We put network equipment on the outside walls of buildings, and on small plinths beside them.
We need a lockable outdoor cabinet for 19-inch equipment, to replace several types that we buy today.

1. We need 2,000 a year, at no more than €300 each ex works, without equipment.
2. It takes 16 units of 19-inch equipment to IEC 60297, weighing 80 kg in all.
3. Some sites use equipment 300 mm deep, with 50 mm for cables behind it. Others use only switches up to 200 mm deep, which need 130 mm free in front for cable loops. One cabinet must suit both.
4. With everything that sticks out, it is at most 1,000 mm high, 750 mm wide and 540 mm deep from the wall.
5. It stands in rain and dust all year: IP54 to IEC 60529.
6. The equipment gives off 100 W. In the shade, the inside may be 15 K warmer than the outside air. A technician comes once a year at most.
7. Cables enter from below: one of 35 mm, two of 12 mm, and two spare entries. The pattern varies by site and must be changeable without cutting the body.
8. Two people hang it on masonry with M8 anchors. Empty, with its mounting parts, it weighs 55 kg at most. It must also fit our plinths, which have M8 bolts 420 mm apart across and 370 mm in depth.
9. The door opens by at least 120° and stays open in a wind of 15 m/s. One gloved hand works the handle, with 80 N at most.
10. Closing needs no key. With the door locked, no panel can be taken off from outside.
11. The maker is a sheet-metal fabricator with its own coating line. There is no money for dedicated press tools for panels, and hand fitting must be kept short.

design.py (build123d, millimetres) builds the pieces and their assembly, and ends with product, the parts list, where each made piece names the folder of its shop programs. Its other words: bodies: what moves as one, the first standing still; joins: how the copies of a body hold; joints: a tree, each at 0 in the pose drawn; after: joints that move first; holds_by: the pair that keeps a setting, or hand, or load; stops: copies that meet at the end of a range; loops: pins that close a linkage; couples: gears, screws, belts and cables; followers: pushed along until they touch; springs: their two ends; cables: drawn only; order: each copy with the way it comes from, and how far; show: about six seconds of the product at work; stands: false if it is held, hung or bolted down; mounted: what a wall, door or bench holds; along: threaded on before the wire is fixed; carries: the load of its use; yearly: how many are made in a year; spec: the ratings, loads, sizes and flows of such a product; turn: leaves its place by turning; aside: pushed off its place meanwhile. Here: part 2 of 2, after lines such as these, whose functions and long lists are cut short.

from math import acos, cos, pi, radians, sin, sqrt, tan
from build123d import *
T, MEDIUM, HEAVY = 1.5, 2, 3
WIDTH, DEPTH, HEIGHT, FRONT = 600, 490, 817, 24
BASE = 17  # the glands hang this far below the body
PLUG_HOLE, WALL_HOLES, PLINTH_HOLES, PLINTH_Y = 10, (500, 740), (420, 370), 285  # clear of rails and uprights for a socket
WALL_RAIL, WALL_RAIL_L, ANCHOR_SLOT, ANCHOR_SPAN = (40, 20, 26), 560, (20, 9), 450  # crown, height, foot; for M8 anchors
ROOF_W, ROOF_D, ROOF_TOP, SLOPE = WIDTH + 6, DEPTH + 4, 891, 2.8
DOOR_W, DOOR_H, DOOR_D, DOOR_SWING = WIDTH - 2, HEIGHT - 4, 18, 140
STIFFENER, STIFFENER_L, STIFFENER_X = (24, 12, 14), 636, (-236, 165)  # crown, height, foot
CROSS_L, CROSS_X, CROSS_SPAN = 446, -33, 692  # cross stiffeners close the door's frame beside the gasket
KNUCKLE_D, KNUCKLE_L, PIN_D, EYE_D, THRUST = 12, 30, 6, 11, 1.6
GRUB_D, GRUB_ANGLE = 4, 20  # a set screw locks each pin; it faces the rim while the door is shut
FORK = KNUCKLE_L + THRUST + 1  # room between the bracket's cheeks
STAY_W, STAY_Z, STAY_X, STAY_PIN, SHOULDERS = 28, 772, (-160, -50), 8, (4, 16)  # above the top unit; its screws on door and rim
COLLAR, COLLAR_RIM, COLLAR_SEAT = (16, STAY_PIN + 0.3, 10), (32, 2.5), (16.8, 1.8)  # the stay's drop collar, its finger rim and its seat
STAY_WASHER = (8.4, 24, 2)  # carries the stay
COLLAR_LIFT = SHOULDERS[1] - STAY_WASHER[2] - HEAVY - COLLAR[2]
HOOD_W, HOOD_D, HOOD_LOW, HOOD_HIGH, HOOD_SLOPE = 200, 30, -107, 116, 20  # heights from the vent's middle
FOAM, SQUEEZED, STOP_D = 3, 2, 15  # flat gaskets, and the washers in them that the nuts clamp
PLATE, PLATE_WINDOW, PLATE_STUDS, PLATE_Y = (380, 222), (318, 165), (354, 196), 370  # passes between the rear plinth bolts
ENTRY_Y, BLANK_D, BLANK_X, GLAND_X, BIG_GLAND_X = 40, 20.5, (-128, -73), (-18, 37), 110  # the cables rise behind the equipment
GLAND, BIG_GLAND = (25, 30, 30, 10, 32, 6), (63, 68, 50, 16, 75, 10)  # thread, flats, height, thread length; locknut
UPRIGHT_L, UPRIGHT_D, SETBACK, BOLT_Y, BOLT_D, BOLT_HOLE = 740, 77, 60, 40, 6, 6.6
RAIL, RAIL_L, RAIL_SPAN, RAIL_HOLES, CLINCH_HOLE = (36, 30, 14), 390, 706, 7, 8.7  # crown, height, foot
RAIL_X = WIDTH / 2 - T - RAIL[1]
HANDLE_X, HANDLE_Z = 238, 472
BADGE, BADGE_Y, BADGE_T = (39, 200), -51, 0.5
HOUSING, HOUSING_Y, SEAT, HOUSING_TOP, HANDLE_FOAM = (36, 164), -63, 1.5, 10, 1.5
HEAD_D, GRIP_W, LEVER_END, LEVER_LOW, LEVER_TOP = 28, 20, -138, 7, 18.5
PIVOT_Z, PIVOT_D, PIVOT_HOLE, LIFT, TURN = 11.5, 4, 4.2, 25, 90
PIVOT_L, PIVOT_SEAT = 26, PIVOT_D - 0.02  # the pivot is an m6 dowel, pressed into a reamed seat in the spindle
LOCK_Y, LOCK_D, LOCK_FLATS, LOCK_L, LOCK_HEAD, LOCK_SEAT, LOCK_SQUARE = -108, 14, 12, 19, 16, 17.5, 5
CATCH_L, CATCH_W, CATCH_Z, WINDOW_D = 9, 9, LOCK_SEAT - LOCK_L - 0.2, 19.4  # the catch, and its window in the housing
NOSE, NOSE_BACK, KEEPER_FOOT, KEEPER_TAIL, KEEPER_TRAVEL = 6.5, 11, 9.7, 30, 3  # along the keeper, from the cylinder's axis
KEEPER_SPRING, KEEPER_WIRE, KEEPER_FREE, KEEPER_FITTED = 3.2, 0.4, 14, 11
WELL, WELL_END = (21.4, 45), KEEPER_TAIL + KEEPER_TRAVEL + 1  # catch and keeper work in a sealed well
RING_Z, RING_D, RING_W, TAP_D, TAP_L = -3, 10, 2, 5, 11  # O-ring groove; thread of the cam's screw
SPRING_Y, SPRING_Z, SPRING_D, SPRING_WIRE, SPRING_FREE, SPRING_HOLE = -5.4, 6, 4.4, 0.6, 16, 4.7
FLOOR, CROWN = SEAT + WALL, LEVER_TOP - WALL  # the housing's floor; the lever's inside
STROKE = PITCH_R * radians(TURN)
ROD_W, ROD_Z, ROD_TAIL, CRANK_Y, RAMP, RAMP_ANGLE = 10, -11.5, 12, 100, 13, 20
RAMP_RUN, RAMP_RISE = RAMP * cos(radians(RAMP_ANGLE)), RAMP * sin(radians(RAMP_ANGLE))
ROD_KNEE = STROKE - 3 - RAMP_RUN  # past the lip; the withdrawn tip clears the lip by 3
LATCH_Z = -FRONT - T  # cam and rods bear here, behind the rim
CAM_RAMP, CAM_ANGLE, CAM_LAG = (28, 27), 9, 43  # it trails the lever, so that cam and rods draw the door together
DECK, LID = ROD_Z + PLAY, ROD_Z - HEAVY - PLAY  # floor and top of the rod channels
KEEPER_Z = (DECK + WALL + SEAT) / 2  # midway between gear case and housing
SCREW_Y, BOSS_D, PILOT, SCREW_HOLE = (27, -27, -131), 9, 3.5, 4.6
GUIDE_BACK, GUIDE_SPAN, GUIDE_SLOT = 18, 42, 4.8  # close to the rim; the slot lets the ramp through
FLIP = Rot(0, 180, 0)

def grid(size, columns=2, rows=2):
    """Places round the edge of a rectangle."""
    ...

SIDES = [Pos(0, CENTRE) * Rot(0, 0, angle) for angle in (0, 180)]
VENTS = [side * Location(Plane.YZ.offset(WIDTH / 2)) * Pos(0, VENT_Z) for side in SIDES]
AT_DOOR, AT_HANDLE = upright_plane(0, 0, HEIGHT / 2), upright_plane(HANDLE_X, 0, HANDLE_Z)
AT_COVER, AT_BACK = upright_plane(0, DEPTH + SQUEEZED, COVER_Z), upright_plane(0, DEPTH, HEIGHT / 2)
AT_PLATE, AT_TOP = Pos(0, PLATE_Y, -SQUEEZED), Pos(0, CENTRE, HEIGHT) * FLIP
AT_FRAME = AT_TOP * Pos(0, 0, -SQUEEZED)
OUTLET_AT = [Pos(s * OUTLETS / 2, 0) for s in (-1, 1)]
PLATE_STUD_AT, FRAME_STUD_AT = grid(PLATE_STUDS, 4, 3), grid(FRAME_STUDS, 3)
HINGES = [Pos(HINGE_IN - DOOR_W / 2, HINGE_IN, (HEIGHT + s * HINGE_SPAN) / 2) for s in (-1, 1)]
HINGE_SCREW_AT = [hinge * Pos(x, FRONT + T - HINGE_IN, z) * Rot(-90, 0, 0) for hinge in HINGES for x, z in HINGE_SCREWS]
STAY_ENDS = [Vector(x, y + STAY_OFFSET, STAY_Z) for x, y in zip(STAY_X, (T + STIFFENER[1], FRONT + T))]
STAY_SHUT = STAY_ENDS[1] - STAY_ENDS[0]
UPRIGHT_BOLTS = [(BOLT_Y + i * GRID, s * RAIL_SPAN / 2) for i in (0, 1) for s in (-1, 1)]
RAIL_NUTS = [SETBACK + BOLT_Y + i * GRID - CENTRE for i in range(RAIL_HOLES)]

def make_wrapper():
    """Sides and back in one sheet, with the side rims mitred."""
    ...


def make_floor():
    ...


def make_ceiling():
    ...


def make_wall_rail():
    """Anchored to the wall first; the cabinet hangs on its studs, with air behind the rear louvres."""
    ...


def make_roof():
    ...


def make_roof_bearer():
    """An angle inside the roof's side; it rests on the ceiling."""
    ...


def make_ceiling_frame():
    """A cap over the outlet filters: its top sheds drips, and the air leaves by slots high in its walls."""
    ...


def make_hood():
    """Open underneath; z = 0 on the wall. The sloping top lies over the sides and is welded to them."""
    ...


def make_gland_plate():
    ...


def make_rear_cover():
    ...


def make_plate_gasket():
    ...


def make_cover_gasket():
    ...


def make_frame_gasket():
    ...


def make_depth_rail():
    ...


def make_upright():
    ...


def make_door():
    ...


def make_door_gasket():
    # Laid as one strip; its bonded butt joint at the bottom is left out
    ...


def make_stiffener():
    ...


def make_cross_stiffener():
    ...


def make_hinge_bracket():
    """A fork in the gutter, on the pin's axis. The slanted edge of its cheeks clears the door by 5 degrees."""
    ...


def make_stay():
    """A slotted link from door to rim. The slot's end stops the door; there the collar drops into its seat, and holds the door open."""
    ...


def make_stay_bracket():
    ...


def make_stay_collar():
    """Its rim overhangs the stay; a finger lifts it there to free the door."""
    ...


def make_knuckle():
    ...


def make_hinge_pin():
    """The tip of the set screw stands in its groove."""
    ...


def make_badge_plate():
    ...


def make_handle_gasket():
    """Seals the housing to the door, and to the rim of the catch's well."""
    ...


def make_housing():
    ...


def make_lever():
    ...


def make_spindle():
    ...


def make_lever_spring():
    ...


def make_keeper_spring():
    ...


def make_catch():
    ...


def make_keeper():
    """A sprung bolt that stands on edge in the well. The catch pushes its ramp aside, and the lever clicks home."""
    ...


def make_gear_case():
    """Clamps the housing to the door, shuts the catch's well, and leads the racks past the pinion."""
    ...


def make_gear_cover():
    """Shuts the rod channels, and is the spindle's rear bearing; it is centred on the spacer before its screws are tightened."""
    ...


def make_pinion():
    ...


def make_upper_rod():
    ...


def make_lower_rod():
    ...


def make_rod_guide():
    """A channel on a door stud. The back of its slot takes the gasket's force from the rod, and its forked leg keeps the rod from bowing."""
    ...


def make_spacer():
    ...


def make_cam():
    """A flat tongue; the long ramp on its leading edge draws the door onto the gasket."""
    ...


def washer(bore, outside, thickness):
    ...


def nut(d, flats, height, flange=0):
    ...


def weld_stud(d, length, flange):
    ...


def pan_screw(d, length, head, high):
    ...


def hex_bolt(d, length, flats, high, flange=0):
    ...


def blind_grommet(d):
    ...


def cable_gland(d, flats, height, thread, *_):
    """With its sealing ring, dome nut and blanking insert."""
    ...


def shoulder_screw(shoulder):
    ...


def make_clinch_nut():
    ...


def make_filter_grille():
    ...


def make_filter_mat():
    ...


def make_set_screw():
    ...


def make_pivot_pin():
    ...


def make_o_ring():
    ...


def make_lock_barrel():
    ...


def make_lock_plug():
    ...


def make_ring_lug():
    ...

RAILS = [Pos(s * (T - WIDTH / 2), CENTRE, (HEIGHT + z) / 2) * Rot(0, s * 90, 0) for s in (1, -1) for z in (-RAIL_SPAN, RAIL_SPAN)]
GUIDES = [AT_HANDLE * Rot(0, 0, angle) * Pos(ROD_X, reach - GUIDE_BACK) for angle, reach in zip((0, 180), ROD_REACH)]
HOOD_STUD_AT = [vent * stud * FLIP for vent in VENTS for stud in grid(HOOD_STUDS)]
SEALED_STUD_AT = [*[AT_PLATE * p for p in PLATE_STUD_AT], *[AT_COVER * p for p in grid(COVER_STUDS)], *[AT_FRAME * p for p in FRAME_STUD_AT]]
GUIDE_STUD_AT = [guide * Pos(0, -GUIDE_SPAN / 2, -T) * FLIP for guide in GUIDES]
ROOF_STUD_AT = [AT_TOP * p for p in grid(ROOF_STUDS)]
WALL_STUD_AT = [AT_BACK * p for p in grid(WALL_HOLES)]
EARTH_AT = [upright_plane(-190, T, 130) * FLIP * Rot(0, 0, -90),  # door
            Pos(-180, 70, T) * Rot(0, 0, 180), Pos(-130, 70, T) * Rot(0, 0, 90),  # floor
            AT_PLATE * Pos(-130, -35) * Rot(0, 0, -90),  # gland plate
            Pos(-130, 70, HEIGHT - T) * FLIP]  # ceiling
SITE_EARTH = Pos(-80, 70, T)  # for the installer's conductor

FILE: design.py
LUG_AT = [*[stud * Pos(0, 0, 1) for stud in EARTH_AT], ROOF_STUD_AT[2] * Pos(0, 0, T + 6) * Rot(0, 0, 180)]
STAY_SEATS = [Pos(STAY_ENDS[0]), Pos(STAY_ENDS[1]) * Pos(0, 0, SHOULDERS[1] - STAY_WASHER[2]) * FLIP]
KNUCKLES = [hinge * Pos(0, 0, THRUST - FORK / 2) * Rot(0, 0, GRUB_ANGLE) for hinge in HINGES]
AT_LOCK = AT_HANDLE * Pos(0, LOCK_Y, LOCK_SEAT)
AT_KEEPER = AT_HANDLE * Pos(0, LOCK_Y) * Location(Plane.YZ)
BODY = Pos(0, 0, BASE)

if __name__ == "__main__":
    rail, upright, hood, bearer = make_depth_rail(), make_upright(), make_hood(), make_roof_bearer()
    stiffener, bracket, knuckle, guide = make_stiffener(), make_hinge_bracket(), make_knuckle(), make_rod_guide()
    grille, mat, lug, pin, set_screw = make_filter_grille(), make_filter_mat(), make_ring_lug(), make_hinge_pin(), make_set_screw()
    stud, roof_stud, earth_stud = weld_stud(5, 12, 6.5), weld_stud(6, 16, 7.5), weld_stud(6, 12, 14)
    small_nut, big_nut = nut(5, 8, 5, 11.8), nut(6, 10, 6, 14.2)
    bolt, hinge_screw = hex_bolt(BOLT_D, 10, 10, 6.6, 14.2), hex_bolt(TAP_D, 10, 8, 5.4, 11.8)
    clinch_nut, weld_nut, stop_washer = make_clinch_nut(), nut(TAP_D, 10, 4), washer(8, STOP_D, SQUEEZED)
    stay_bracket, cross_stiffener, wall_rail = make_stay_bracket(), make_cross_stiffener(), make_wall_rail()
    bedded = Pos(0, 0, (SQUEEZED - FOAM) / 2)  # flat gaskets have their free thickness, centred on their gap
    racks = [Pos(0, SETBACK, HEIGHT / 2) * Rot(0, angle, 0) for angle in (0, 180)]
    filters = [*VENTS, *[AT_TOP * p * Pos(0, 0, T) for p in OUTLET_AT]]
    entries = [AT_PLATE * Pos(x, ENTRY_Y) for x in (*BLANK_X, *GLAND_X, BIG_GLAND_X)]
    assembly = Compound(children=[
        Pos() * make_wrapper(),  # Wrapper-1
        Pos() * make_floor(),  # Floor-1
        Pos(0, 0, HEIGHT) * FLIP * make_ceiling(),  # Ceiling-1
        *[place * rail for place in RAILS],  # Depth rail
        *[place * Pos(0, y, RAIL[1] - T) * FLIP * clinch_nut for place in RAILS for y in RAIL_NUTS],  # Rail nut
        *[rack * upright for rack in racks],  # Upright
        *[rack * Pos(RAIL_X - T, y, z) * Rot(0, -90, 0) * bolt for rack in racks for y, z in UPRIGHT_BOLTS],  # Upright bolt
        Pos() * make_roof(),  # Roof-1
        *[side * Pos(ROOF_W / 2 - T, 0, HEIGHT) * bearer for side in SIDES],  # Roof bearer
        AT_FRAME * FLIP * make_ceiling_frame(),  # Ceiling frame-1
        AT_FRAME * bedded * make_frame_gasket(),  # Frame gasket-1
        *[vent * hood for vent in VENTS],  # Hood
        *[place * grille for place in filters],  # Filter grille
        *[place * mat for place in filters],  # Filter mat
        AT_PLATE * make_gland_plate(),  # Gland plate-1
        AT_PLATE * bedded * make_plate_gasket(),  # Plate gasket-1
        *[entry * Pos(0, 0, -T) * blind_grommet(BLANK_D) for entry in entries[:2]],  # Entry plug
        *[entry * cable_gland(*GLAND) for entry in entries[2:4]],  # Gland
        *[entry * Pos(0, 0, -T) * FLIP * nut(GLAND[0], *GLAND[4:]) for entry in entries[2:4]],  # Gland locknut
        entries[4] * cable_gland(*BIG_GLAND),  # Big gland-1
        entries[4] * Pos(0, 0, -T) * FLIP * nut(BIG_GLAND[0], *BIG_GLAND[4:]),  # Big gland locknut-1
        AT_COVER * make_rear_cover(),  # Rear cover-1
        AT_COVER * bedded * make_cover_gasket(),  # Cover gasket-1
        *[AT_BACK * Pos(0, s * WALL_HOLES[1] / 2, -WALL_RAIL[1]) * Rot(0, 0, 90) * wall_rail for s in (-1, 1)],  # Wall rail
        *[place * weld_stud(8, 20, 9) for place in WALL_STUD_AT],  # Wall stud
        *[place * Pos(0, 0, 2 * T) * washer(8.4, 30, 3) for place in WALL_STUD_AT],  # Wall washer
        *[place * Pos(0, 0, 2 * T + 3) * nut(8, 13, 8, 17.9) for place in WALL_STUD_AT],  # Wall nut
        *[Pos(0, PLINTH_Y) * hole * blind_grommet(PLUG_HOLE) for hole in grid(PLINTH_HOLES)],  # Hole plug
        *[hinge * bracket for hinge in HINGES],  # Hinge bracket
        *[place * knuckle for place in KNUCKLES],  # Knuckle
        *[hinge * Pos(0, 0, -FORK / 2) * washer(6.4, 12, THRUST) for hinge in HINGES],  # Hinge washer
        *[hinge * Pos(0, 0, FORK / 2 + HEAVY) * pin for hinge in HINGES],  # Hinge pin
        *[place * Pos(KNUCKLE_D / 2, 0, KNUCKLE_L / 2) * Rot(0, 90, 0) * set_screw for place in KNUCKLES],  # Pin screw
        *[place * hinge_screw for place in HINGE_SCREW_AT],  # Hinge screw
        *[place * Pos(0, 0, -T - HEAVY) * FLIP * weld_nut for place in HINGE_SCREW_AT],  # Hinge nut
        Location(Plane(STAY_ENDS[0], x_dir=STAY_SHUT, z_dir=(0, 0, 1))) * make_stay(),  # Stay-1
        *[seat * stay_bracket for seat in STAY_SEATS],  # Stay bracket
        STAY_SEATS[0] * shoulder_screw(SHOULDERS[0]),  # Stay screw-1
        STAY_SEATS[1] * shoulder_screw(SHOULDERS[1]),  # Long stay screw-1
        Pos(STAY_ENDS[1]) * FLIP * washer(*STAY_WASHER),  # Stay washer-1
        Pos(STAY_ENDS[1]) * Pos(0, 0, HEAVY) * make_stay_collar(),  # Stay collar-1
        *[seat * Pos(0, 0, -HEAVY) * FLIP * big_nut for seat in STAY_SEATS],  # Stay nut
        AT_DOOR * make_door(),  # Door-1
        AT_DOOR * Pos(0, 0, -T) * FLIP * make_door_gasket(),  # Door gasket-1
        *[AT_DOOR * Pos(x, 0, -T) * FLIP * stiffener for x in STIFFENER_X],  # Stiffener

        *[AT_DOOR * Pos(CROSS_X, s * CROSS_SPAN / 2, -T) * FLIP * Rot(0, 0, 90) * cross_stiffener for s in (-1, 1)],  # Cross stiffener
        AT_HANDLE * make_badge_plate(),  # Badge plate-1
        AT_HANDLE * Pos(0, 0, (BADGE_T + SEAT - HANDLE_FOAM) / 2) * make_handle_gasket(),  # Handle gasket-1
        AT_HANDLE * make_housing(),  # Housing-1
        AT_HANDLE * make_lever(),  # Lever-1
        AT_HANDLE * make_spindle(),  # Spindle-1
        AT_HANDLE * Pos(0, 0, RING_Z) * make_o_ring(),  # O-ring-1
        AT_HANDLE * Pos(0, SPRING_Y, SPRING_Z) * make_lever_spring(),  # Lever spring-1
        AT_HANDLE * Pos(0, 0, PIVOT_Z) * Rot(0, 90, 0) * make_pivot_pin(),  # Pivot pin-1
        AT_LOCK * make_lock_barrel(),  # Lock barrel-1
        AT_LOCK * make_lock_plug(),  # Lock plug-1
        AT_HANDLE * Pos(0, LOCK_Y, LEVER_LOW) * FLIP * nut(LOCK_D, 17, 2.5),  # Lock nut-1
        AT_HANDLE * Pos(0, LOCK_Y, CATCH_Z) * make_catch(),  # Catch-1
        AT_HANDLE * Pos(0, LOCK_Y, CATCH_Z - MEDIUM) * FLIP * washer(3.2, 7, 0.5),  # Catch washer-1
        AT_HANDLE * Pos(0, LOCK_Y, CATCH_Z - MEDIUM - 0.5) * FLIP * pan_screw(3, 6, 5.6, 2.4),  # Catch screw-1
        AT_KEEPER * make_keeper(),  # Keeper-1
        AT_KEEPER * Pos(WELL_END, KEEPER_Z) * Rot(0, -90, 0) * make_keeper_spring(),  # Keeper spring-1
        AT_HANDLE * make_gear_case(),  # Gear case-1
        AT_HANDLE * Pos(0, 0, LID) * make_gear_cover(),  # Gear cover-1
        AT_HANDLE * Pos(0, SCREW_Y[0], LID - T) * FLIP * pan_screw(4.2, 13, 8, 3.5),  # Short screw-1

        AT_HANDLE * Pos(0, SCREW_Y[1], LID - T) * FLIP * pan_screw(4.2, 19, 8, 3.5),  # Long screw-1
        AT_HANDLE * Pos(0, SCREW_Y[2], DECK) * FLIP * pan_screw(4.2, 13, 8, 3.5),  # Short screw-2
        AT_HANDLE * Pos(0, 0, ROD_Z) * make_pinion(),  # Pinion-1
        AT_HANDLE * make_upper_rod(),  # Upper rod-1
        AT_HANDLE * Rot(0, 0, 180) * make_lower_rod(),  # Lower rod-1
        *[place * guide for place in GUIDES],  # Rod guide
        AT_HANDLE * Pos(0, 0, LATCH_Z) * make_spacer(),  # Spacer-1
        AT_HANDLE * Pos(0, 0, LATCH_Z) * Rot(0, 0, -CAM_LAG) * make_cam(),  # Cam-1
        AT_HANDLE * Pos(0, 0, LATCH_Z - HEAVY) * FLIP * washer(5.3, 15, 2),  # Cam washer-1
        AT_HANDLE * Pos(0, 0, LATCH_Z - HEAVY - 2) * FLIP * pan_screw(TAP_D, 12, 9.5, 3.7),  # Cam screw-1
        *[place * stud for place in SEALED_STUD_AT + GUIDE_STUD_AT + HOOD_STUD_AT],  # Stud
        *[place * stop_washer for place in SEALED_STUD_AT],  # Stop washer
        *[place * Pos(0, 0, HEAVY if place in GUIDE_STUD_AT else SQUEEZED + T) * small_nut for place in SEALED_STUD_AT + GUIDE_STUD_AT],  # Nut
        *[place * Pos(0, 0, T) * small_nut for place in HOOD_STUD_AT],  # Hood nut
        *[place * roof_stud for place in ROOF_STUD_AT],  # Roof stud
        *[place * Pos(0, 0, T) * big_nut for place in ROOF_STUD_AT],  # Roof nut
        *[place * earth_stud for place in [*EARTH_AT, SITE_EARTH]],  # Earth stud
        *[place * lug for place in LUG_AT],  # Earth lug
        *[place * Pos(0, 0, 1) * big_nut for place in [*LUG_AT, SITE_EARTH]],  # Earth nut
    ])
    assembly.location = BODY


def spot(place):
    return list((BODY * place).position)


def copies(name, first, last=0):
    return [f"{name}-{i}" for i in (range(first, last + 1) if last else range(1, first + 1))]


def one(*names):
    return [f"{name}-1" for name in names]


def made(names, material, finish, **more):
    return {name: {"folder": name.lower().replace(" ", "_"), "material": material, "finish": finish, **more} for name in names}


def bought(name, material, finish, grams, d=0, pitch=0, start=0, end=0, male=True):
    threads = [{"male": male, "d": d, "pitch": pitch, "from": [0, 0, start], "to": [0, 0, end]}] if d else []
    return {"bought": name, "material": material, "finish": finish, "grams": grams, "threads": threads}


def put(names, way, travel, *onward):
    """One step: the way out of its place, and further moves to the outside."""
    return {"put": names, "path": [[travel * v for v in way], *onward]} if onward else {"put": names, "from": way, "travel": travel}


def from_below(names, x, *first):
    # In the shop these go on with the door open; the steps are given for the shut door, reached through the floor
    return {"put": names, "path": [*(first or [[0, 20, 0]]), [-x, 0, 0], [0, PLATE_Y - 40, 0], [0, 0, -ROOF_TOP]]}


def lead(*ends):
    """An earth lead from lug to lug."""
    points = [[body, spot(LUG_AT[i] * Pos(26.5, 0, 2.8)), list(way * Plane(LUG_AT[i]).x_dir)] for (body, i), way in zip(ends, (1, -1))]
    return {"d": 4, "finish": "green-yellow plastic", "through": points}


GALVANISED, STEEL, STRONG, FREE_CUTTING = "galvanised steel DX51D", "mild steel S235", "structural steel S355", "free-cutting steel 11SMnPb30"
TURNED_STAINLESS, SPRING_STEEL = "stainless steel 303", "stainless spring steel 301"
STAINLESS, SPINDLE_STEEL, NYLON, GREY, ZINC = "stainless steel 304", "alloy steel 42CrMo4", "PA6-GF30", "#e4e4df paint", "zinc steel"
LOCK = f"cylinder lock {LOCK_D} x {LOCK_L} with square drive and nut, quarter turn, 2 keys"
FILTER_UNIT = "snap-in filter 150 x 150 for a cut-out of 125, IP54, with washable mat"
M25, M63 = [f"cable gland M{d} x 1.5, nylon, IP68, with sealing ring, blanking insert and locknut" for d in (GLAND[0], BIG_GLAND[0])]
M6_NUT = bought("serrated flange nut M6, class 8, zinc plated, DIN 6923", "steel, class 8", ZINC, 3.8, 6, 1, 0, 6, False)
ON_PLATE, ON_COVER, ON_FRAME, ON_GUIDES = (1, 10), (11, 14), (15, 20), (21, 22)  # first and last of their studs, washers and nuts
ON_HOODS, FLOOR_EARTHS = [(23, 26), (27, 30)], [f"Earth stud-{i}" for i in (2, 3, 6)]
IN_RAIL = {i: copies("Rail nut", (i - 1) * RAIL_HOLES + 1, i * RAIL_HOLES) for i in range(1, len(RAILS) + 1)}
OUT = [0, -DEPTH, 0]  # through the door opening
LEFT, RIGHT, FORE, AFT, BELOW, ABOVE = [-1, 0, 0], [1, 0, 0], [0, -1, 0], [0, 1, 0], [0, 0, -1], [0, 0, 1]

product = {
    "name": "Outdoor 19-inch wall cabinet, 16U",
    "yearly": 2000,
    "pieces": {
        # Sheet is DX51D with a light zinc coat that takes stud welds; seams are dressed and zinc primed before coating
        **made(["Wrapper", "Floor", "Ceiling", "Depth rail", "Roof", "Roof bearer", "Ceiling frame", "Hood", "Gland plate", "Rear cover", "Door", "Stiffener", "Cross stiffener",
                "Stay bracket", "Wall rail"], GALVANISED, GREY),
        **made(["Upright", "Gear cover", "Rod guide", "Stay"], GALVANISED, ZINC),
        **made(["Knuckle"], STEEL, GREY, threads=[{"male": False, "d": GRUB_D, "pitch": 0.7, "from": [PIN_D / 2, 0, KNUCKLE_L / 2], "to": [KNUCKLE_D / 2, 0, KNUCKLE_L / 2]}]),  # its bare bore is greased
        **made(["Hinge bracket"], STEEL, ZINC),
        **made(["Pinion", "Upper rod", "Lower rod", "Cam"], STRONG, ZINC),
        **made(["Housing", "Lever", "Gear case"], NYLON, "black plastic"),
        **made(["Plate gasket", "Cover gasket", "Frame gasket", "Handle gasket"], "foam", "dark grey foam"),  # closed-cell EPDM
        **made(["Badge plate", "Catch", "Keeper"], STAINLESS, "stainless steel"),
        **made(["Hinge pin"], TURNED_STAINLESS, "stainless steel"),
        **made(["Lever spring", "Keeper spring"], SPRING_STEEL, "stainless steel"),
        **made(["Spindle"], SPINDLE_STEEL, ZINC),  # from quenched and tempered bar
        **made(["Spacer", "Stay collar"], FREE_CUTTING, ZINC),
        "Door gasket": bought("self-adhesive soft EPDM sponge strip 12 x 8, 20 kPa at 35%, 2.6 m", "foam", "dark grey foam", 30),
        "Lock barrel": bought(LOCK, "zinc die-cast", "chrome", 8, LOCK_D, 1, 0, -LOCK_L),
        "Lock plug": bought(LOCK, "zinc die-cast", "chrome", 8, 3, 0.5, -LOCK_L - 0.1 - MEDIUM, 6.9 - LOCK_L - MEDIUM, False),
        "Lock nut": bought(LOCK, "brass", "nickel", 2, LOCK_D, 1, 0, 2.5, False),
        "Filter grille": bought(FILTER_UNIT, "ABS", "light grey plastic", 120),
        "Filter mat": bought(FILTER_UNIT, "felt", "white felt", 6),  # polyester fleece
        "Gland": bought(M25, "PA6", "light grey plastic", 19, GLAND[0], 1.5, 0, 1 - GLAND[3]),
        "Gland locknut": bought(M25, "PA6", "light grey plastic", 3, GLAND[0], 1.5, 0, GLAND[5], False),
        "Big gland": bought(M63, "PA6", "light grey plastic", 143, BIG_GLAND[0], 1.5, 0, 1 - BIG_GLAND[3]),
        "Big gland locknut": bought(M63, "PA6", "light grey plastic", 21, BIG_GLAND[0], 1.5, 0, BIG_GLAND[5], False),
        "Entry plug": bought("blind grommet for an M20 hole, EPDM", "rubber EPDM", "light grey rubber", 2.5),
        "Hole plug": bought("blind grommet 10 mm, EPDM", "rubber EPDM", "light grey rubber", 0.8),
        "Pin screw": bought("set screw ISO 4026 M4 x 4 with a locking patch, stainless A2", STAINLESS, "stainless steel", 0.3, GRUB_D, 0.7, 0, -GRUB_D),
        "Pivot pin": bought(f"hardened dowel pin ISO 8734 {PIVOT_D} m6 x {PIVOT_L}, stainless C1", "stainless steel 420", "stainless steel", 2.5),
        "Earth lug": bought("insulated ring lug for an M6 stud, on a 4 mm2 earth lead", "copper, tinned", "tin", 2),
        "Upright bolt": bought("serrated hex flange bolt M6 x 10, class 8.8, zinc plated, DIN 6921", "steel, class 8.8", ZINC, 7, 6, 1, 0, -10),
        "Stud": bought("weld stud M5 x 12, ISO 13918 PT, stainless A2-50", STAINLESS, "stainless steel", 1.6, 5, 0.8, 1, 12),
        "Roof stud": bought("weld stud M6 x 16, ISO 13918 PT, stainless A2-50", STAINLESS, "stainless steel", 3, 6, 1, 1, 16),
        "Earth stud": bought("earthing weld stud M6 x 12 with a contact flange of 14, steel 4.8, copper plated", STEEL, "copper plated steel", 3.5, 6, 1, 1, 12),
        "Wall stud": bought("weld stud M8 x 20, ISO 13918 PT, stainless A2-50", STAINLESS, "stainless steel", 6.6, 8, 1.25, 1, 20),
        "Wall washer": bought("sealing washer 8.4 x 30 x 3, stainless with a bonded EPDM face", STAINLESS, "stainless steel", 11),
        "Wall nut": bought("serrated flange nut M8, class 8, zinc plated, DIN 6923", "steel, class 8", ZINC, 7.5, 8, 1.25, 0, 8, False),
        "Nut": bought("serrated flange nut M5, class 8, zinc plated, DIN 6923", "steel, class 8", ZINC, 2.1, 5, 0.8, 0, 5, False),
        **{name: bought(f"socket shoulder screw 8 x {shoulder}, M6, class 12.9, zinc flake coated", "steel, class 12.9", ZINC, grams, BOLT_D, 1, 0, -11)
           for name, shoulder, grams in zip(("Stay screw", "Long stay screw"), SHOULDERS, (9, 13.5))},
        "Stay washer": bought("large washer ISO 7093 M8, 24 x 2, zinc steel", STEEL, ZINC, 6.2),
        "Earth nut": M6_NUT, "Stay nut": M6_NUT,
        # These three seal and lock by a ring in their bearing face, which is left out
        "Hood nut": bought("sealing flange nut M5, sizes of DIN 6923, class 8, zinc plated", "steel, class 8", ZINC, 2.1, 5, 0.8, 0, 5, False),
        "Roof nut": bought("sealing flange nut M6, sizes of DIN 6923, class 8, zinc plated", "steel, class 8", ZINC, 3.8, 6, 1, 0, 6, False),
        "Hinge screw": bought("sealing hex flange bolt M5 x 10, sizes of DIN 6921, class 8.8, zinc plated", "steel, class 8.8", ZINC, 4, TAP_D, 0.8, 0, -10),
        "Hinge nut": bought("hexagon weld nut M5, DIN 929, steel", STEEL, ZINC, 1.9, TAP_D, 0.8, 0, 4, False),  # plated with its bracket
        "Stop washer": bought("washer ISO 8738 8 x 15 x 2, zinc steel", STEEL, ZINC, 2),
        "Cam washer": bought("heavy washer DIN 7349 M5, 15 x 2, zinc steel", STEEL, ZINC, 2.4),
        "Cam screw": bought("pan head screw ISO7045 M5 x 12 with a locking patch, zinc plated", "steel, class 8.8", ZINC, 3.2, TAP_D, 0.8, 0, -12),
        "Catch screw": bought("pan head screw ISO7045 M3 x 6 with a locking patch, stainless A2", STAINLESS, "stainless steel", 0.7, 3, 0.5, 0, -6),
        "Catch washer": {"bought": "ISO7089 M3"}, "Rail nut": {"bought": "CLINCH M6"},
        "Short screw": {"bought": "TAPPING 4.2x13"}, "Long screw": {"bought": "TAPPING 4.2x19"},
        "Hinge washer": {"bought": "NYLON M6"}, "O-ring": {"bought": "ORING 10x1.5", "material": "rubber EPDM"},
    },
    "bodies": {
        "body": one("Wrapper"),
        "door": [*one("Door", "Door gasket", "Badge plate", "Handle gasket", "Housing", "Gear case", "Gear cover", "Long screw", "Earth stud", "Earth lug", "Earth nut"),
                 *one("Stay bracket", "Stay screw", "Stay nut", "Keeper spring"), *copies("Stud", *ON_GUIDES), *copies("Nut", *ON_GUIDES),
                 *[copy for name in ("Stiffener", "Cross stiffener", "Knuckle", "Hinge pin", "Pin screw", "Short screw", "Rod guide") for copy in copies(name, 2)]],
        "stay": one("Stay"),
        "collar": one("Stay collar"),
        "keeper": one("Keeper"),
        "spindle": one("Spindle", "O-ring", "Lever spring", "Pivot pin", "Pinion", "Spacer", "Cam", "Cam washer", "Cam screw"),
        "lever": one("Lever", "Lock barrel", "Lock nut"),
        "plug": one("Lock plug", "Catch", "Catch washer", "Catch screw"),
        "upper rod": one("Upper rod"),
        "lower rod": one("Lower rod"),
    },
    "joins": [[name, base, kind] for kind, base, names in [
        ("weld", "Wrapper-1", one("Floor", "Ceiling")),  # flanges and ears are spot welded through sealant; the rims' mitres are seam welded
        ("weld", "Wrapper-1", copies("Depth rail", 4)),  # spot welds
        ("weld", "Roof-1", copies("Roof bearer", 2)),  # spot welds
        ("weld", "Cross stiffener-2", ["Stay bracket-1"]), ("weld", "Ceiling-1", ["Stay bracket-2"]),  # spot welds
        ("weld", "Door-1", copies("Stiffener", 2) + copies("Cross stiffener", 2) + copies("Knuckle", 2)),  # spot welds; fillets along the knuckles
        *[("weld", f"Hinge bracket-{i}", copies("Hinge nut", 2 * i - 1, 2 * i)) for i in (1, 2)],  # projection welds
        *[("weld", f"Hood-{i}", copies("Stud", *studs)) for i, studs in enumerate(ON_HOODS, 1)],  # stud welds from here on
        ("weld", "Gland plate-1", copies("Stud", *ON_PLATE) + ["Earth stud-4"]),
        *[("weld", f"Wall rail-{i}", [f"Wall stud-{i}", f"Wall stud-{i + 2}"]) for i in (1, 2)],
        ("weld", "Rear cover-1", copies("Stud", *ON_COVER)),
        ("weld", "Ceiling frame-1", copies("Stud", *ON_FRAME)),
        ("weld", "Door-1", copies("Stud", *ON_GUIDES) + ["Earth stud-1"]),
        ("weld", "Floor-1", FLOOR_EARTHS), ("weld", "Ceiling-1", ["Earth stud-5"]),
        ("weld", "Roof bearer-1", copies("Roof stud", 2)), ("weld", "Roof bearer-2", copies("Roof stud", 3, 4)),
        ("glue", "Door-1", one("Door gasket", "Badge plate")),  # self-adhesive
        ("snap", "Wrapper-1", copies("Filter grille", 2)),
        ("snap", "Ceiling-1", copies("Filter grille", 3, 4)),
        ("snap", "Floor-1", copies("Hole plug", 4)), ("snap", "Gland plate-1", copies("Entry plug", 2)),
        ("press", "Spindle-1", one("Pivot pin")),  # tight in the spindle; the lever swings freely on its ends
        *[("press", f"Depth rail-{i}", nuts) for i, nuts in IN_RAIL.items()],  # clinched
    ] for name in names],
    # The uprights have no joint: they are set from 60 to 185 by moving their bolts along the rails
    "joints": [
        {"name": "door", "type": "hinge", "on": "body", "moves": "door", "at": spot(HINGES[0]), "axis": BELOW, "range": [0, DOOR_SWING],
         "after": {"key": 90, "lift": LIFT, "turn": TURN, "collar": -COLLAR_LIFT}, "holds_by": one("Stay collar", "Stay")},
        {"name": "stay", "type": "hinge", "on": "door", "moves": "stay", "at": spot(Pos(STAY_ENDS[0])), "axis": ABOVE},  # its slot leads it, so no range is given
        {"name": "collar", "type": "slide", "on": "body", "moves": "collar", "at": spot(Pos(STAY_ENDS[1])), "axis": BELOW, "range": [-COLLAR_LIFT, COLLAR_SEAT[1]],
         "after": {"key": 90, "lift": LIFT, "turn": TURN, "door": DOOR_SWING}, "holds_by": "hand"},  # drops by its weight; lifted to shut the door
        # The O-ring's friction holds the lifted lever; the sunk one is held by the housing's cheeks
        {"name": "turn", "type": "hinge", "on": "door", "moves": "spindle", "at": spot(AT_HANDLE), "axis": AFT, "range": [0, TURN],
         "after": {"key": 90, "lift": LIFT}, "holds_by": one("O-ring", "Housing")},
        {"name": "lift", "type": "hinge", "on": "spindle", "moves": "lever", "at": spot(AT_HANDLE * Pos(0, 0, PIVOT_Z)), "axis": LEFT, "range": [0, LIFT],
         "after": {"key": 90}, "holds_by": one("Catch", "Keeper")},
        {"name": "keeper", "type": "slide", "on": "door", "moves": "keeper", "at": spot(AT_KEEPER), "axis": ABOVE, "range": [0, KEEPER_TRAVEL]},
        {"name": "key", "type": "hinge", "on": "lever", "moves": "plug", "at": spot(AT_LOCK), "axis": AFT, "range": [0, 90], "holds_by": one("Lock plug", "Lock barrel")},
        {"name": "upper bolt", "type": "slide", "on": "door", "moves": "upper rod", "at": spot(GUIDES[0]), "axis": BELOW, "range": [0, STROKE]},
        {"name": "lower bolt", "type": "slide", "on": "door", "moves": "lower rod", "at": spot(GUIDES[1]), "axis": ABOVE, "range": [0, STROKE]},
    ],
    "loops": [{"between": ["stay", "body"], "type": "slot", "at": spot(Pos(STAY_ENDS[1])), "axis": ABOVE, "along": list(STAY_SHUT.normalized())}],
    "couples": [{"follows": f"{end.lower()} bolt", "drive": "turn", "ratio": STROKE / TURN, "between": one(f"{end} rod", "Pinion")} for end in ("Upper", "Lower")],
    "stops": [
        {"joint": "door", "at": DOOR_SWING, "between": one("Stay", "Long stay screw")},
        {"joint": "collar", "at": -COLLAR_LIFT, "between": ["Stay collar-1", "Stay bracket-2"]},
        {"joint": "collar", "at": COLLAR_SEAT[1], "between": one("Stay collar", "Stay")},
        {"joint": "keeper", "at": 0, "between": one("Keeper", "Gear case")},
        {"joint": "keeper", "at": KEEPER_TRAVEL, "between": one("Keeper", "Housing")},
        {"joint": "lift", "at": LIFT, "between": one("Lever", "Spindle")},
        *[{"joint": "turn", "at": at, "between": one("Upper rod", "Gear case")} for at in (0, TURN)],  # both rods meet their keys together
    ],
    "followers": [{"joint": "keeper", "between": one("Keeper", "Catch"), "toward": -1}],
    "springs": [{"copy": "Lever spring-1", "from": ["spindle", spot(AT_HANDLE * Pos(0, SPRING_Y, SPRING_Z))], "to": ["lever", spot(AT_HANDLE * Pos(0, SPRING_Y, CROWN))]},
                {"copy": "Keeper spring-1", "from": ["door", spot(AT_KEEPER * Pos(WELL_END, KEEPER_Z))], "to": ["keeper", spot(AT_KEEPER * Pos(WELL_END - KEEPER_FITTED, KEEPER_Z))]}],
    "cables": [lead(("door", 0), ("body", 1)), lead(("body", 2), ("body", 3)), lead(("body", 4), ("body", 5))],  # the door's is 300 long for the full swing; only the ends are given
    # Welded groups are coated before anything is screwed, glued or snapped to them; the steps leave the coating out
    "order": [
        {"put": one("Wrapper")},
        *[step for i, out, inward in ((1, LEFT, RIGHT), (2, LEFT, RIGHT), (3, RIGHT, LEFT), (4, RIGHT, LEFT)) for step in (
            {"group": f"rail {i}", "steps": [{"put": [f"Depth rail-{i}"]}, put(IN_RAIL[i], out, 40)]}, put([f"@rail {i}"], inward, 60))],
        {"group": "floor", "steps": [{"put": one("Floor")}, put(FLOOR_EARTHS, ABOVE, 50)]}, put(["@floor"], BELOW, 80),
        {"group": "ceiling", "steps": [{"put": one("Ceiling")}, put(["Earth stud-5", "Stay bracket-2"], BELOW, 50)]}, put(["@ceiling"], ABOVE, 80),

        *[step for i, out, inward in ((1, RIGHT, LEFT), (2, LEFT, RIGHT)) for step in (
            put([f"Filter grille-{i}", f"Filter mat-{i}"], out, 40),
            {"group": f"hood {i}", "steps": [{"put": [f"Hood-{i}"]}, put(copies("Stud", *ON_HOODS[i - 1]), inward, 20)]},
            put([f"@hood {i}"], out, 40), put(copies("Hood nut", 4 * i - 3, 4 * i), inward, 80, OUT))],
        {"group": "cover", "steps": [{"put": one("Rear cover")}, *[put(names, FORE, 20) for names in (copies("Stud", *ON_COVER), one("Cover gasket"), copies("Stop washer", *ON_COVER))]]},
        put(["@cover"], AFT, 30), put(copies("Nut", *ON_COVER), FORE, DEPTH),
        put(copies("Hole plug", 4), BELOW, 20),
        {"group": "outlet", "steps": [
            {"put": one("Ceiling frame")}, *[put(names, BELOW, 20) for names in (copies("Stud", *ON_FRAME), one("Frame gasket"), copies("Stop washer", *ON_FRAME))]]},
        put(["@outlet"], ABOVE, 40), put(copies("Nut", *ON_FRAME), BELOW, 80, OUT),
        *[put([f"Filter grille-{i}", f"Filter mat-{i}"], BELOW, 80, OUT) for i in (3, 4)],
        {"group": "roof", "steps": [{"put": one("Roof")}, put(copies("Roof bearer", 2), BELOW, 50), put(copies("Roof stud", 4), BELOW, 30)]},
        put(["@roof"], ABOVE, 60), put(copies("Roof nut", 4), BELOW, 80, OUT),
        *[put(copies(name, *span), way, 80, OUT) for span, way in (((2, 3), ABOVE), ((5, 6), BELOW)) for name in ("Earth lug", "Earth nut")],
        put(["Earth nut-7"], ABOVE, 80, OUT),
        # The wall rails travel loose, and are fitted on site; their steps stand here because they need the door open
        *[step for i in (1, 2) for step in (
            {"group": f"wall {i}", "steps": [{"put": [f"Wall rail-{i}"]}, put([f"Wall stud-{i}", f"Wall stud-{i + 2}"], FORE, 30)]}, put([f"@wall {i}"], AFT, 40))],
        *[put([f"{name}-{i}"], FORE, 30, [x, 0, z], OUT) for name in ("Wall washer", "Wall nut") for i, (x, z) in enumerate([(80, 80), (80, -80), (-80, 80), (-80, -80)], 1)],
        *[step for i, inward in ((1, LEFT), (2, RIGHT)) for step in (
            put([f"Upright-{i}"], inward, 100, OUT), put(copies("Upright bolt", 4 * i - 3, 4 * i), inward, 150, OUT))],
        {"group": "handle", "steps": [
            {"put": one("Lever")}, put(one("Lock barrel", "Lock plug"), FORE, 30), put(one("Lock nut"), AFT, 20),
            {"group": "spindle", "steps": [{"put": one("Spindle")}, put(one("O-ring"), AFT, 40), put(one("Lever spring"), FORE, 20)]},
            put(["@spindle"], AFT, 30), put(one("Pivot pin"), RIGHT, 40), put(one("Housing"), AFT, 50),
            *[put(one(name), AFT, 30) for name in ("Catch", "Catch washer", "Catch screw")]]},

        {"group": "door", "steps": [
            {"put": one("Door")}, {"group": "top stiffener", "steps": [{"put": ["Cross stiffener-2"]}, put(one("Stay bracket"), AFT, 30)]}, put(["@top stiffener"], AFT, 30),
            put(copies("Knuckle", 2) + copies("Stiffener", 2) + one("Cross stiffener"), AFT, 30), put(copies("Stud", *ON_GUIDES) + one("Earth stud"), AFT, 30),
            *[put(one(name), AFT, 30) for name in ("Door gasket", "Earth lug", "Earth nut")],
            *[step for i in (1, 2) for step in (
                {"group": f"hinge {i}", "steps": [{"put": [f"Hinge bracket-{i}"]}, put(copies("Hinge nut", 2 * i - 1, 2 * i), FORE, 30)]}, put([f"@hinge {i}"], AFT, 30))],
            put(copies("Hinge washer", 2), AFT, 2, [-20, 0, 0]),
            put(copies("Hinge pin", 2), ABOVE, 45, [0, 40, 0]), put(copies("Pin screw", 2), list(Plane(KNUCKLES[0]).x_dir), 60),
            put(one("Stay"), AFT, 40), put(one("Stay screw"), ABOVE, 18, [0, 40, 0]), put(one("Stay nut"), BELOW, 15, [0, 40, 0]),
            put(one("Badge plate"), FORE, 20), put(one("Handle gasket"), FORE, 20),
            {"group": "keeper", "steps": [{"put": one("Keeper")}, put(one("Keeper spring"), ABOVE, 20)]},
            {"group": "case", "steps": [{"put": one("Gear case")}, put(["@keeper"], FORE, 20)]}, put(["@case"], AFT, 40),
            {**put(["@handle"], FORE, 50), "aside": {"Keeper-1": [0, 0, KEEPER_TRAVEL]}}, put(["Short screw-2"], AFT, 30), put(one("Pinion"), AFT, 30)]},
        put(["@door"], FORE, 3, [-7, 0, 0], [0, -150, 0]), from_below(copies("Hinge screw", 4), -HANDLE_X),
        from_below(one("Stay collar"), STAY_X[1], [0, 40, 0]), *[from_below(one(name), STAY_X[1], [0, 0, -35], [0, 20, 0]) for name in ("Stay washer", "Long stay screw")],
        from_below(["Stay nut-2"], STAY_X[1], [0, 0, 10], [0, 30, 0], [0, 0, -20]),
        *[step for i, end, up in ((1, "Upper", 1), (2, "Lower", -1)) for step in (
            {"group": end, "steps": [{"put": one(f"{end} rod")}, {
                **put([f"Rod guide-{i}"], ABOVE, up * (GUIDE_BACK + ROD_KNEE - 0.8), [0, 1.4 * RAMP_RISE, up * 1.4 * RAMP_RUN], [0, 0, up * 60]),
                "turn": {"at": spot(GUIDES[i - 1] * Pos(0, -HEAVY / 2, LATCH_Z - HEAVY + 0.9)), "axis": LEFT, "angle": up * 15}}]},
            from_below([f"@{end}"], HANDLE_X, [0, 20, 0], [0, 0, -up * 40]))],
        from_below(copies("Nut", *ON_GUIDES), HANDLE_X, [0, 10, 0]),
        *[from_below(names, HANDLE_X) for names in (one("Gear cover"), one("Spacer"), one("Short screw", "Long screw"), one("Cam"), one("Cam washer"), one("Cam screw"))],
        {"group": "entry", "steps": [
            {"put": one("Gland plate")}, *[put(names, ABOVE, 20) for names in (copies("Stud", *ON_PLATE) + ["Earth stud-4"], ["Earth lug-4"], ["Earth nut-4"])],
            put(copies("Gland", 2) + one("Big gland"), ABOVE, 40), put(copies("Gland locknut", 2) + one("Big gland locknut"), BELOW, 30),
            put(one("Plate gasket"), ABOVE, 60), put(copies("Stop washer", *ON_PLATE), ABOVE, 20)]},
        put(["@entry"], BELOW, 70),
        # These nuts go on from inside with the door open; their steps are given for the shut door, through a spare entry
        *[put([f"Nut-{i}"], ABOVE, 60, list(Vector(BLANK_X[0], ENTRY_Y) - p.position), [0, 0, -100]) for i, p in enumerate(PLATE_STUD_AT, ON_PLATE[0])],
        put(copies("Entry plug", 2), BELOW, 20),
    ],
    "show": [{"move": move, "seconds": seconds} for move, seconds in [
        ({"key": 90}, 0.5), ({"lift": LIFT}, 0.4), ({"turn": TURN, "key": 0}, 0.8), ({"door": DOOR_SWING}, 1.7), ({"collar": COLLAR_SEAT[1]}, 0.5),
        ({"collar": -COLLAR_LIFT}, 0.5), ({"door": 0}, 1.5), ({"turn": 0, "collar": 0}, 0.7), ({"lift": 0}, 0.5)]],
    "carries": [{"on": copies("Upright", 2), "newtons": 1000}],
    "stands": False,
    "mounted": copies("Wall rail", 2),
    "spec": {"size": [WIDTH + 2 * HOOD_D, None, None], "grams": 48700, "ip": 54,
             "work": [{"drive": "turn", "by": "hand", "out": "upper bolt", "travel": STROKE, "newtons": 120}],
             "loads": [{"joint": "turn", "newtons": 150}, {"joint": "lift", "newtons": 100}, {"joint": "door", "newtons": 100}]},
}
